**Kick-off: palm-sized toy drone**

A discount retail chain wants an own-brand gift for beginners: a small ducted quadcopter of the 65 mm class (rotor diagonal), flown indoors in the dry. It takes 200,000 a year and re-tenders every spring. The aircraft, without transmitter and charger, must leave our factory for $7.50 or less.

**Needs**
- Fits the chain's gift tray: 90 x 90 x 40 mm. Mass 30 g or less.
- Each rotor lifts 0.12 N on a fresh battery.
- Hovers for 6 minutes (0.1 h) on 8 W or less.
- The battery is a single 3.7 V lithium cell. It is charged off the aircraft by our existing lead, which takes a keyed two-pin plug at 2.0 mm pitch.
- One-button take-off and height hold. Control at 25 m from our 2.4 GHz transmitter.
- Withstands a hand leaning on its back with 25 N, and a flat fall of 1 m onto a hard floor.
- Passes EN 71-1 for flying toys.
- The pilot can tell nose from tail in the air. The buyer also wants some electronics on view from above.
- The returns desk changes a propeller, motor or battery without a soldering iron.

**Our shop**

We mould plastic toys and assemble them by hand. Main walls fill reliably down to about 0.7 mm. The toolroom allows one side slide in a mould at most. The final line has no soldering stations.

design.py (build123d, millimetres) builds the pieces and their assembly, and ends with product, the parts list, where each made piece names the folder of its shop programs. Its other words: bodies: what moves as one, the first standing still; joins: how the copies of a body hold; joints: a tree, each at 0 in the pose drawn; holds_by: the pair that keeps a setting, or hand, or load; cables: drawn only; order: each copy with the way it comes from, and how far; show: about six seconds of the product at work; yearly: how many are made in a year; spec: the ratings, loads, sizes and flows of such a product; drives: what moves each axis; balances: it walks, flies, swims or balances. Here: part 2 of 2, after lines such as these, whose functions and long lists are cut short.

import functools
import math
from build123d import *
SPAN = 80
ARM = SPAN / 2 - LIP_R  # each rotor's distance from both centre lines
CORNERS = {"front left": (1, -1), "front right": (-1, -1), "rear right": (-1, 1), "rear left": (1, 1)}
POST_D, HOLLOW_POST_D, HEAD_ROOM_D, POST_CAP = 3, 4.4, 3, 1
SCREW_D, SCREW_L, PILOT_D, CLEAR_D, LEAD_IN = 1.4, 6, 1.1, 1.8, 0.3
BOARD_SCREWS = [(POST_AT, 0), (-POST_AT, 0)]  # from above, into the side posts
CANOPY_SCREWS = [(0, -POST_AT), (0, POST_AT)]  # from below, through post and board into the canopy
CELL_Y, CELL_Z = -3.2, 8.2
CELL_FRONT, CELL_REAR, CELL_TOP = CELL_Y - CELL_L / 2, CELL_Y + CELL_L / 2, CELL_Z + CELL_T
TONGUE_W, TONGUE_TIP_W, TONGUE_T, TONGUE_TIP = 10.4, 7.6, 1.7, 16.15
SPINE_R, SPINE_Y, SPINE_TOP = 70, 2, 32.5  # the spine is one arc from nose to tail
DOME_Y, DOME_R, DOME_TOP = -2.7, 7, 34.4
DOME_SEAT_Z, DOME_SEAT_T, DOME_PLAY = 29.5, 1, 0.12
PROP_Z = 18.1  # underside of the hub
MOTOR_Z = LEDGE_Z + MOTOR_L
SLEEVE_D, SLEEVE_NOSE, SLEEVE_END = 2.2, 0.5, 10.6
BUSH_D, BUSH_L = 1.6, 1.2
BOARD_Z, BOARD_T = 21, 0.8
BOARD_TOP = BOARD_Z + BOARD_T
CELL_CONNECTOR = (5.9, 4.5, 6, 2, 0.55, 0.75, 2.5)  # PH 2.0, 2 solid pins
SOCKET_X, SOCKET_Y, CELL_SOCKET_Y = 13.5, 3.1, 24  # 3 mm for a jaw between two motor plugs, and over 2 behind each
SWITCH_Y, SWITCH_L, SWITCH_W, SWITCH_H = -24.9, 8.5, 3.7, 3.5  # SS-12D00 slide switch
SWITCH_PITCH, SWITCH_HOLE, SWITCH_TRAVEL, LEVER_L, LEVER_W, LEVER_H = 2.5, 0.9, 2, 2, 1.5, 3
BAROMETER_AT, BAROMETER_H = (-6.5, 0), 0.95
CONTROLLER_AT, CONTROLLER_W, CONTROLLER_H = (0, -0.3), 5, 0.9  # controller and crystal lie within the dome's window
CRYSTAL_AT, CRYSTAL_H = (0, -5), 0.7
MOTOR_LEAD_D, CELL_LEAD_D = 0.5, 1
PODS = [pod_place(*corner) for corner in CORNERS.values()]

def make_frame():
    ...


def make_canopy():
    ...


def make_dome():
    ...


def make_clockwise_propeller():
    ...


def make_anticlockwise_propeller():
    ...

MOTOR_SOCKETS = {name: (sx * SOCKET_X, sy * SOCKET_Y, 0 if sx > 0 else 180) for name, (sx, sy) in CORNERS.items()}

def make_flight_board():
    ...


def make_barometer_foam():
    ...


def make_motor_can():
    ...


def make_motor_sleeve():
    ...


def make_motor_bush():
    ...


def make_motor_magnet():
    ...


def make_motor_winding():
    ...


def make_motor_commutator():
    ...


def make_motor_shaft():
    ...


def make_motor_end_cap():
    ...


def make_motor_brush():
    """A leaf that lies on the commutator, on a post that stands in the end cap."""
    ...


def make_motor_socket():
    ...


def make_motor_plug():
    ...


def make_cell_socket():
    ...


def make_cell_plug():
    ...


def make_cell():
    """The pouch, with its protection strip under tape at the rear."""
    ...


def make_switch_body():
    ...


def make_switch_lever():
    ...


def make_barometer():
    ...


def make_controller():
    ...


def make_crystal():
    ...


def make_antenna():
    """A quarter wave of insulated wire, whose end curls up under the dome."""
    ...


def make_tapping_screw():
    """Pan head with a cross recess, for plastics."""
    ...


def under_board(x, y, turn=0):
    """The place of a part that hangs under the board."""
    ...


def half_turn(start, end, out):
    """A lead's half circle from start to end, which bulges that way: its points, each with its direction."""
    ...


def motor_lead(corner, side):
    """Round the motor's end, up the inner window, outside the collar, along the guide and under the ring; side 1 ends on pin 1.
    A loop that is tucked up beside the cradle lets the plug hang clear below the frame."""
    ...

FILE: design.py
def cell_lead(side):
    """From the cell's taped end over the latch, down, and up into its plug, in a loop that lets the plug be drawn."""
    x, bend, start_z = side * CELL_CONNECTOR[3] / 2, 3.2 * CELL_LEAD_D, CELL_TOP - 2
    plug_z, turn_y = BOARD_Z - CELL_CONNECTOR[2] - CELL_CONNECTOR[6], TONGUE_TIP + CELL_LEAD_D
    way = [(Vector(x, y, start_z), Vector(0, 1, 0)) for y in (CELL_REAR, turn_y - bend)]
    way += half_turn(Vector(x, turn_y, start_z - bend), Vector(x, CELL_SOCKET_Y, start_z - bend), (0, 0, -1))
    way += [(Vector(x, CELL_SOCKET_Y, plug_z), Vector(0, 0, 1))]
    return [["airframe", *[[round(c, 2) for c in v] for v in point]] for point in way]


if __name__ == "__main__":
    clockwise, anticlockwise = make_clockwise_propeller(), make_anticlockwise_propeller()
    can, sleeve, bush, magnet, end_cap, brush = make_motor_can(), make_motor_sleeve(), make_motor_bush(), make_motor_magnet(), make_motor_end_cap(), make_motor_brush()
    shaft, winding, commutator = make_motor_shaft(), make_motor_winding(), make_motor_commutator()
    motor_socket, motor_plug, screw = make_motor_socket(), make_motor_plug(), make_tapping_screw()
    motors = [place * Pos(0, 0, MOTOR_Z) for place in PODS]
    assembly = Compound(children=[
        Location() * make_frame(),  # Frame-1
        Location() * make_canopy(),  # Canopy-1
        Pos(0, DOME_Y, DOME_SEAT_Z) * make_dome(),  # Dome-1
        Pos(ARM, -ARM, PROP_Z) * clockwise,  # White clockwise propeller-1
        Pos(-ARM, -ARM, PROP_Z) * anticlockwise,  # White anticlockwise propeller-1
        Pos(-ARM, ARM, PROP_Z) * clockwise,  # Black clockwise propeller-1
        Pos(ARM, ARM, PROP_Z) * anticlockwise,  # Black anticlockwise propeller-1
        *[place * can for place in motors],  # Motor can
        *[place * sleeve for place in motors],  # Motor sleeve
        *[place * Pos(0, 0, z) * bush for place in motors for z in (SLEEVE_NOSE, BUSH_L - SLEEVE_END)],  # Motor bush
        *[place * magnet for place in motors],  # Motor magnet
        *[place * end_cap for place in motors],  # Motor end cap
        *[place * Rot(0, 0, turn) * brush for place in motors for turn in (0, 180)],  # Motor brush
        *[place * shaft for place in motors],  # Motor shaft
        *[place * winding for place in motors],  # Motor winding
        *[place * commutator for place in motors],  # Motor commutator
        Pos(0, 0, BOARD_Z) * make_flight_board(),  # Flight board-1
        *[under_board(*spot) * motor_socket for spot in MOTOR_SOCKETS.values()],  # Motor socket
        *[under_board(*spot) * motor_plug for spot in MOTOR_SOCKETS.values()],  # Motor plug
        under_board(0, CELL_SOCKET_Y) * make_cell_socket(),  # Cell socket-1
        under_board(0, CELL_SOCKET_Y) * make_cell_plug(),  # Cell plug-1
        under_board(0, SWITCH_Y) * Rot(0, 0, 90) * make_switch_body(),  # Switch body-1
        under_board(0, SWITCH_Y) * Rot(0, 0, 90) * make_switch_lever(),  # Switch lever-1
        Pos(*BAROMETER_AT, BOARD_TOP) * make_barometer(),  # Barometer-1
        Pos(*CONTROLLER_AT, BOARD_TOP) * make_controller(),  # Controller-1
        Pos(*CRYSTAL_AT, BOARD_TOP) * make_crystal(),  # Crystal-1
        Pos(*BAROMETER_AT, BOARD_TOP) * make_barometer_foam(),  # Barometer foam-1
        Pos(0, 0, BOARD_TOP) * make_antenna(),  # Antenna-1
        Pos(0, CELL_Y, CELL_Z) * make_cell(),  # Cell-1
        *[Pos(*spot, BOARD_TOP) * screw for spot in BOARD_SCREWS],  # Tapping screw
        *[Location((*spot, BOARD_Z - POST_CAP), (180, 0, 0)) * screw for spot in CANOPY_SCREWS],  # Tapping screw
    ])

MOTOR = ("coreless motor 6 x 15, shaft 0.8, 3.7 V, 0.8 A with its propeller, 50000 rpm without, leads 0.5 x 60 with plus on pin 1; "
         "two clockwise (red and blue), two anticlockwise (white and black)")
SWITCH = "slide switch SPDT, 8.5 x 3.7, 2 mm travel, lever 3"
ROTORS = [f"{corner} rotor" for corner in CORNERS]
PROPELLERS = ["White clockwise propeller-1", "White anticlockwise propeller-1", "Black clockwise propeller-1", "Black anticlockwise propeller-1"]
FOUR = range(1, 5)
UP, DOWN = [0, 0, 1], [0, 0, -1]


def motor_copies(n):
    return [f"Motor {part}-{n}" for part in ("can", "sleeve", "magnet", "end cap", "shaft", "winding", "commutator")] + [
        f"Motor {part}-{k}" for part in ("bush", "brush") for k in (2 * n - 1, 2 * n)]


product = {
    "name": "Ducted quadcopter",
    "yearly": 200000,
    "pieces": {
        "Frame": {"folder": "frame", "material": "PP", "finish": "white plastic"},
        "Canopy": {"folder": "canopy", "material": "ABS", "finish": "white plastic"},
        "Dome": {"folder": "dome", "material": "PC", "finish": "clear"},
        **{f"{colour} {hand} propeller": {"folder": f"{hand}_propeller", "material": "PP", "finish": f"{colour.lower()} plastic"}
           for colour in ("White", "Black") for hand in ("clockwise", "anticlockwise")},
        "Flight board": {"folder": "flight_board", "material": "FR4", "finish": "black plastic"},
        "Barometer foam": {"folder": "barometer_foam", "material": "foam", "finish": "black foam"},
        "Motor can": {"bought": MOTOR, "material": "steel, nickel plated", "finish": "nickel", "grams": 0.5},
        "Motor sleeve": {"bought": MOTOR, "material": "brass", "finish": "brass", "grams": 0.15},
        "Motor bush": {"bought": MOTOR, "material": "sintered bronze", "finish": "bronze", "grams": 0.01},
        "Motor magnet": {"bought": MOTOR, "material": "neodymium magnet", "finish": "nickel", "grams": 0.75},
        "Motor end cap": {"bought": MOTOR, "material": "PBT-GF30", "finish": "black plastic", "grams": 0.06},
        "Motor brush": {"bought": MOTOR, "material": "silver palladium alloy", "finish": "silver", "grams": 0.005},
        "Motor shaft": {"bought": MOTOR, "material": "stainless steel, hardened and ground", "finish": "steel", "grams": 0.07},
        "Motor winding": {"bought": MOTOR, "material": "enamelled copper", "finish": "copper", "grams": 0.25},
        "Motor commutator": {"bought": MOTOR, "material": "silver alloy segments on PBT", "finish": "silver", "grams": 0.02},
        "Motor socket": {"bought": "header, 2 pins at 1.25 mm, upright, keyed, 1 A", "material": "nylon, tinned brass", "finish": "#ece6d4 plastic", "grams": 0.06},
        "Motor plug": {"bought": "crimp plug, 2 pins at 1.25 mm, keyed, 1 A", "material": "nylon, tinned brass", "finish": "#ece6d4 plastic", "grams": 0.06},
        "Cell socket": {"bought": "header, 2 solid pins at 2.0 mm, upright, keyed, 4.5 A", "material": "nylon, gilded brass", "finish": "#ece6d4 plastic", "grams": 0.15},
        "Cell plug": {"bought": "crimp plug, 2 pins at 2.0 mm, keyed, 4.5 A", "material": "nylon, gilded brass", "finish": "#ece6d4 plastic", "grams": 0.15},
        "Switch body": {"bought": SWITCH, "material": "zinc steel", "finish": "zinc steel", "grams": 0.24},
        "Switch lever": {"bought": SWITCH, "material": "pom", "finish": "black plastic", "grams": 0.04},
        "Barometer": {"bought": "barometer chip BMP280, 3 V", "material": "silicon under a steel lid", "finish": "steel", "grams": 0.01},
        "Controller": {"bought": "microcontroller, 32 bit, QFN-32, 5 x 5, 3 V", "material": "silicon in epoxy", "finish": "black plastic", "grams": 0.06},
        "Crystal": {"bought": "crystal for the controller, 3.2 x 2.5", "material": "quartz under a steel lid", "finish": "steel", "grams": 0.02},
        "Antenna": {"bought": "antenna wire for 2.4 GHz, insulated, 30 mm", "material": "copper wire in pvc", "finish": "black plastic", "grams": 0.06},
        "Cell": {"bought": "lithium polymer pouch cell, 6.5 x 17 x 30 over all, 3.7 V, 220 mAh, 25 C, with protection board and thermistor",
                 "material": "foil pouch, lithium polymer", "finish": "silver foil", "grams": 6.1},
        "Tapping screw": {"bought": f"TAPPING {SCREW_D}x{SCREW_L}"},
    },
    "bodies": {
        "airframe": ["Frame-1"],
        **{rotor: [propeller, f"Motor shaft-{n}", f"Motor winding-{n}", f"Motor commutator-{n}"] for n, rotor, propeller in zip(FOUR, ROTORS, PROPELLERS)},
        "switch lever": ["Switch lever-1"],
    },
    "joins": [
        *[[f"Motor can-{n}", "Frame-1", "press"] for n in FOUR],
        *[[propeller, f"Motor shaft-{n}", "press"] for n, propeller in zip(FOUR, PROPELLERS)],
        *[[f"Motor socket-{n}", "Flight board-1", "solder"] for n in FOUR],
        *[[copy, "Flight board-1", "solder"] for copy in ("Cell socket-1", "Switch body-1", "Barometer-1", "Controller-1", "Crystal-1", "Antenna-1")],
        # The plugs are held by their sprung contacts and a friction lock, and come out by hand
        *[[f"Motor plug-{n}", f"Motor socket-{n}", "press"] for n in FOUR],
        ["Cell plug-1", "Cell socket-1", "press"],
        ["Barometer foam-1", "Flight board-1", "glue"],  # a dot at each end, clear of the barometer's port
        ["Dome-1", "Canopy-1", "glue"],
        ["Cell-1", "Frame-1", "snap"],  # a fingertip bends the tongue down with 3.5 N to free it
    ],
    "joints": [
        *[{"name": rotor, "type": "hinge", "on": "airframe", "moves": rotor, "at": [sx * ARM, sy * ARM, MOTOR_Z], "axis": [0, 0, sx * sy]}
          for rotor, (sx, sy) in zip(ROTORS, CORNERS.values())],  # each axis points so that its rotor lifts as it turns forward
        {"name": "power switch", "type": "slide", "on": "airframe", "moves": "switch lever", "at": [0, SWITCH_Y, BOARD_Z - SWITCH_H], "axis": [0, -1, 0],
         "range": [0, SWITCH_TRAVEL], "holds_by": ["Switch lever-1", "Switch body-1"]},
    ],
    # peak is 0.12 N at 0.9 A, on a fresh cell. Speed is without load.
    "drives": [{"joint": rotor, "by": [f"Motor can-{n}", f"Motor shaft-{n}"], "rated": 0.0003, "peak": 0.0006, "speed": 50000 * 6} for n, rotor in zip(FOUR, ROTORS)],
    "balances": True,  # it flies
    # VBAT: the cell, 3.7 V, 5.5 A at most, cut by its protection board on a short; through two 26 AWG leads and the cell plug (4.5 A)
    # to the four motors, 0.8 A each at full power and 1 A at most.
    # Each motor: plus on VBAT, minus on its MOSFET (Q1 to Q4, 5.7 A) with a flyback diode, by two leads and a 1 A plug (J1 to J4).
    # Each MOSFET's source has a 50 milliohm shunt, which the controller reads in every PWM pulse; it holds the motor's mean current to 1 A.
    # VSW: VBAT behind the slide switch, 80 mA; feeds the four lights, the cell's divider and the regulator.
    # +3V0: regulator U5, 3.0 V, 60 mA of 250; feeds the controller, gyro, barometer and radio on the board.
    # Stop: the transmitter's command, a lost signal or a blocked rotor (its pulses stay at the stall current, 1.9 A, for 0.2 s) cuts the PWM;
    # with the switch off the gate pull-downs hold every MOSFET open.
    "cables": [
        *[{"d": MOTOR_LEAD_D, "finish": f"{colour} plastic", "through": motor_lead(corner, side)}
          for corner, (sx, sy) in CORNERS.items() for side, colour in zip((1, -1), ("red", "blue") if sx * sy < 0 else ("white", "black"))],
        *[{"d": CELL_LEAD_D, "finish": f"{colour} plastic", "through": cell_lead(side)} for side, colour in ((1, "red"), (-1, "black"))],
    ],
    "order": [
        {"put": ["Frame-1"]},
        # Each motor's plug drops through the collar ahead of it and leaves by the inner window; its leads then click into the guide from below
        *[{"put": motor_copies(n), "from": UP, "travel": 25} for n in FOUR],
        {"group": "board", "steps": [
            {"put": ["Flight board-1"]},
            {"put": ["Barometer-1", "Controller-1", "Crystal-1"], "from": UP, "travel": 5},
            {"put": [*[f"Motor socket-{n}" for n in FOUR], "Cell socket-1"], "from": DOWN, "travel": 8},
            {"put": ["Switch body-1", "Switch lever-1"], "from": DOWN, "travel": 8},
            {"put": ["Barometer foam-1"], "from": UP, "travel": 5},
            {"put": ["Antenna-1"], "from": UP, "travel": 8},
        ]},
        {"put": ["@board"], "from": UP, "travel": 20},
        {"put": ["Tapping screw-1", "Tapping screw-2"], "from": UP, "travel": 15},
        {"put": [f"Motor plug-{n}" for n in FOUR], "from": DOWN, "travel": 14},
        {"group": "top", "steps": [{"put": ["Canopy-1"]}, {"put": ["Dome-1"], "from": UP, "travel": 8}]},
        {"put": ["@top"], "from": UP, "travel": 25},
        {"put": ["Tapping screw-3", "Tapping screw-4"], "from": DOWN, "travel": 28},
        {"put": PROPELLERS, "from": UP, "travel": 20},
        {"put": ["Cell-1"], "from": [0, 1, 0], "travel": 60},
        {"put": ["Cell plug-1"], "from": DOWN, "travel": 8},
    ],
    "show": [
        {"move": {"power switch": SWITCH_TRAVEL}, "seconds": 0.5},
        {"light": True, "seconds": 0.5},
        {"move": {rotor: 720 for rotor in ROTORS}, "seconds": 1.5, "steady": True},
        {"move": {rotor: 2880 for rotor in ROTORS}, "seconds": 2, "steady": True},
        {"move": {rotor: 4320 + 720 * (sy > 0) for rotor, (sx, sy) in zip(ROTORS, CORNERS.values())}, "seconds": 1.5, "steady": True},
    ],
    "spec": {"size": [SPAN, SPAN, 35], "grams": 26, "volts": 3.7, "watts": 8, "run_hours": 0.1,
             "loads": [{"on": "Canopy-1", "newtons": 25, "way": DOWN, "at": [0, 10, SPINE_TOP - 0.5]},  # a hand on its back
                       *[{"on": propeller, "newtons": 0.12, "way": UP} for propeller in PROPELLERS]]},  # full thrust on a fresh cell
}
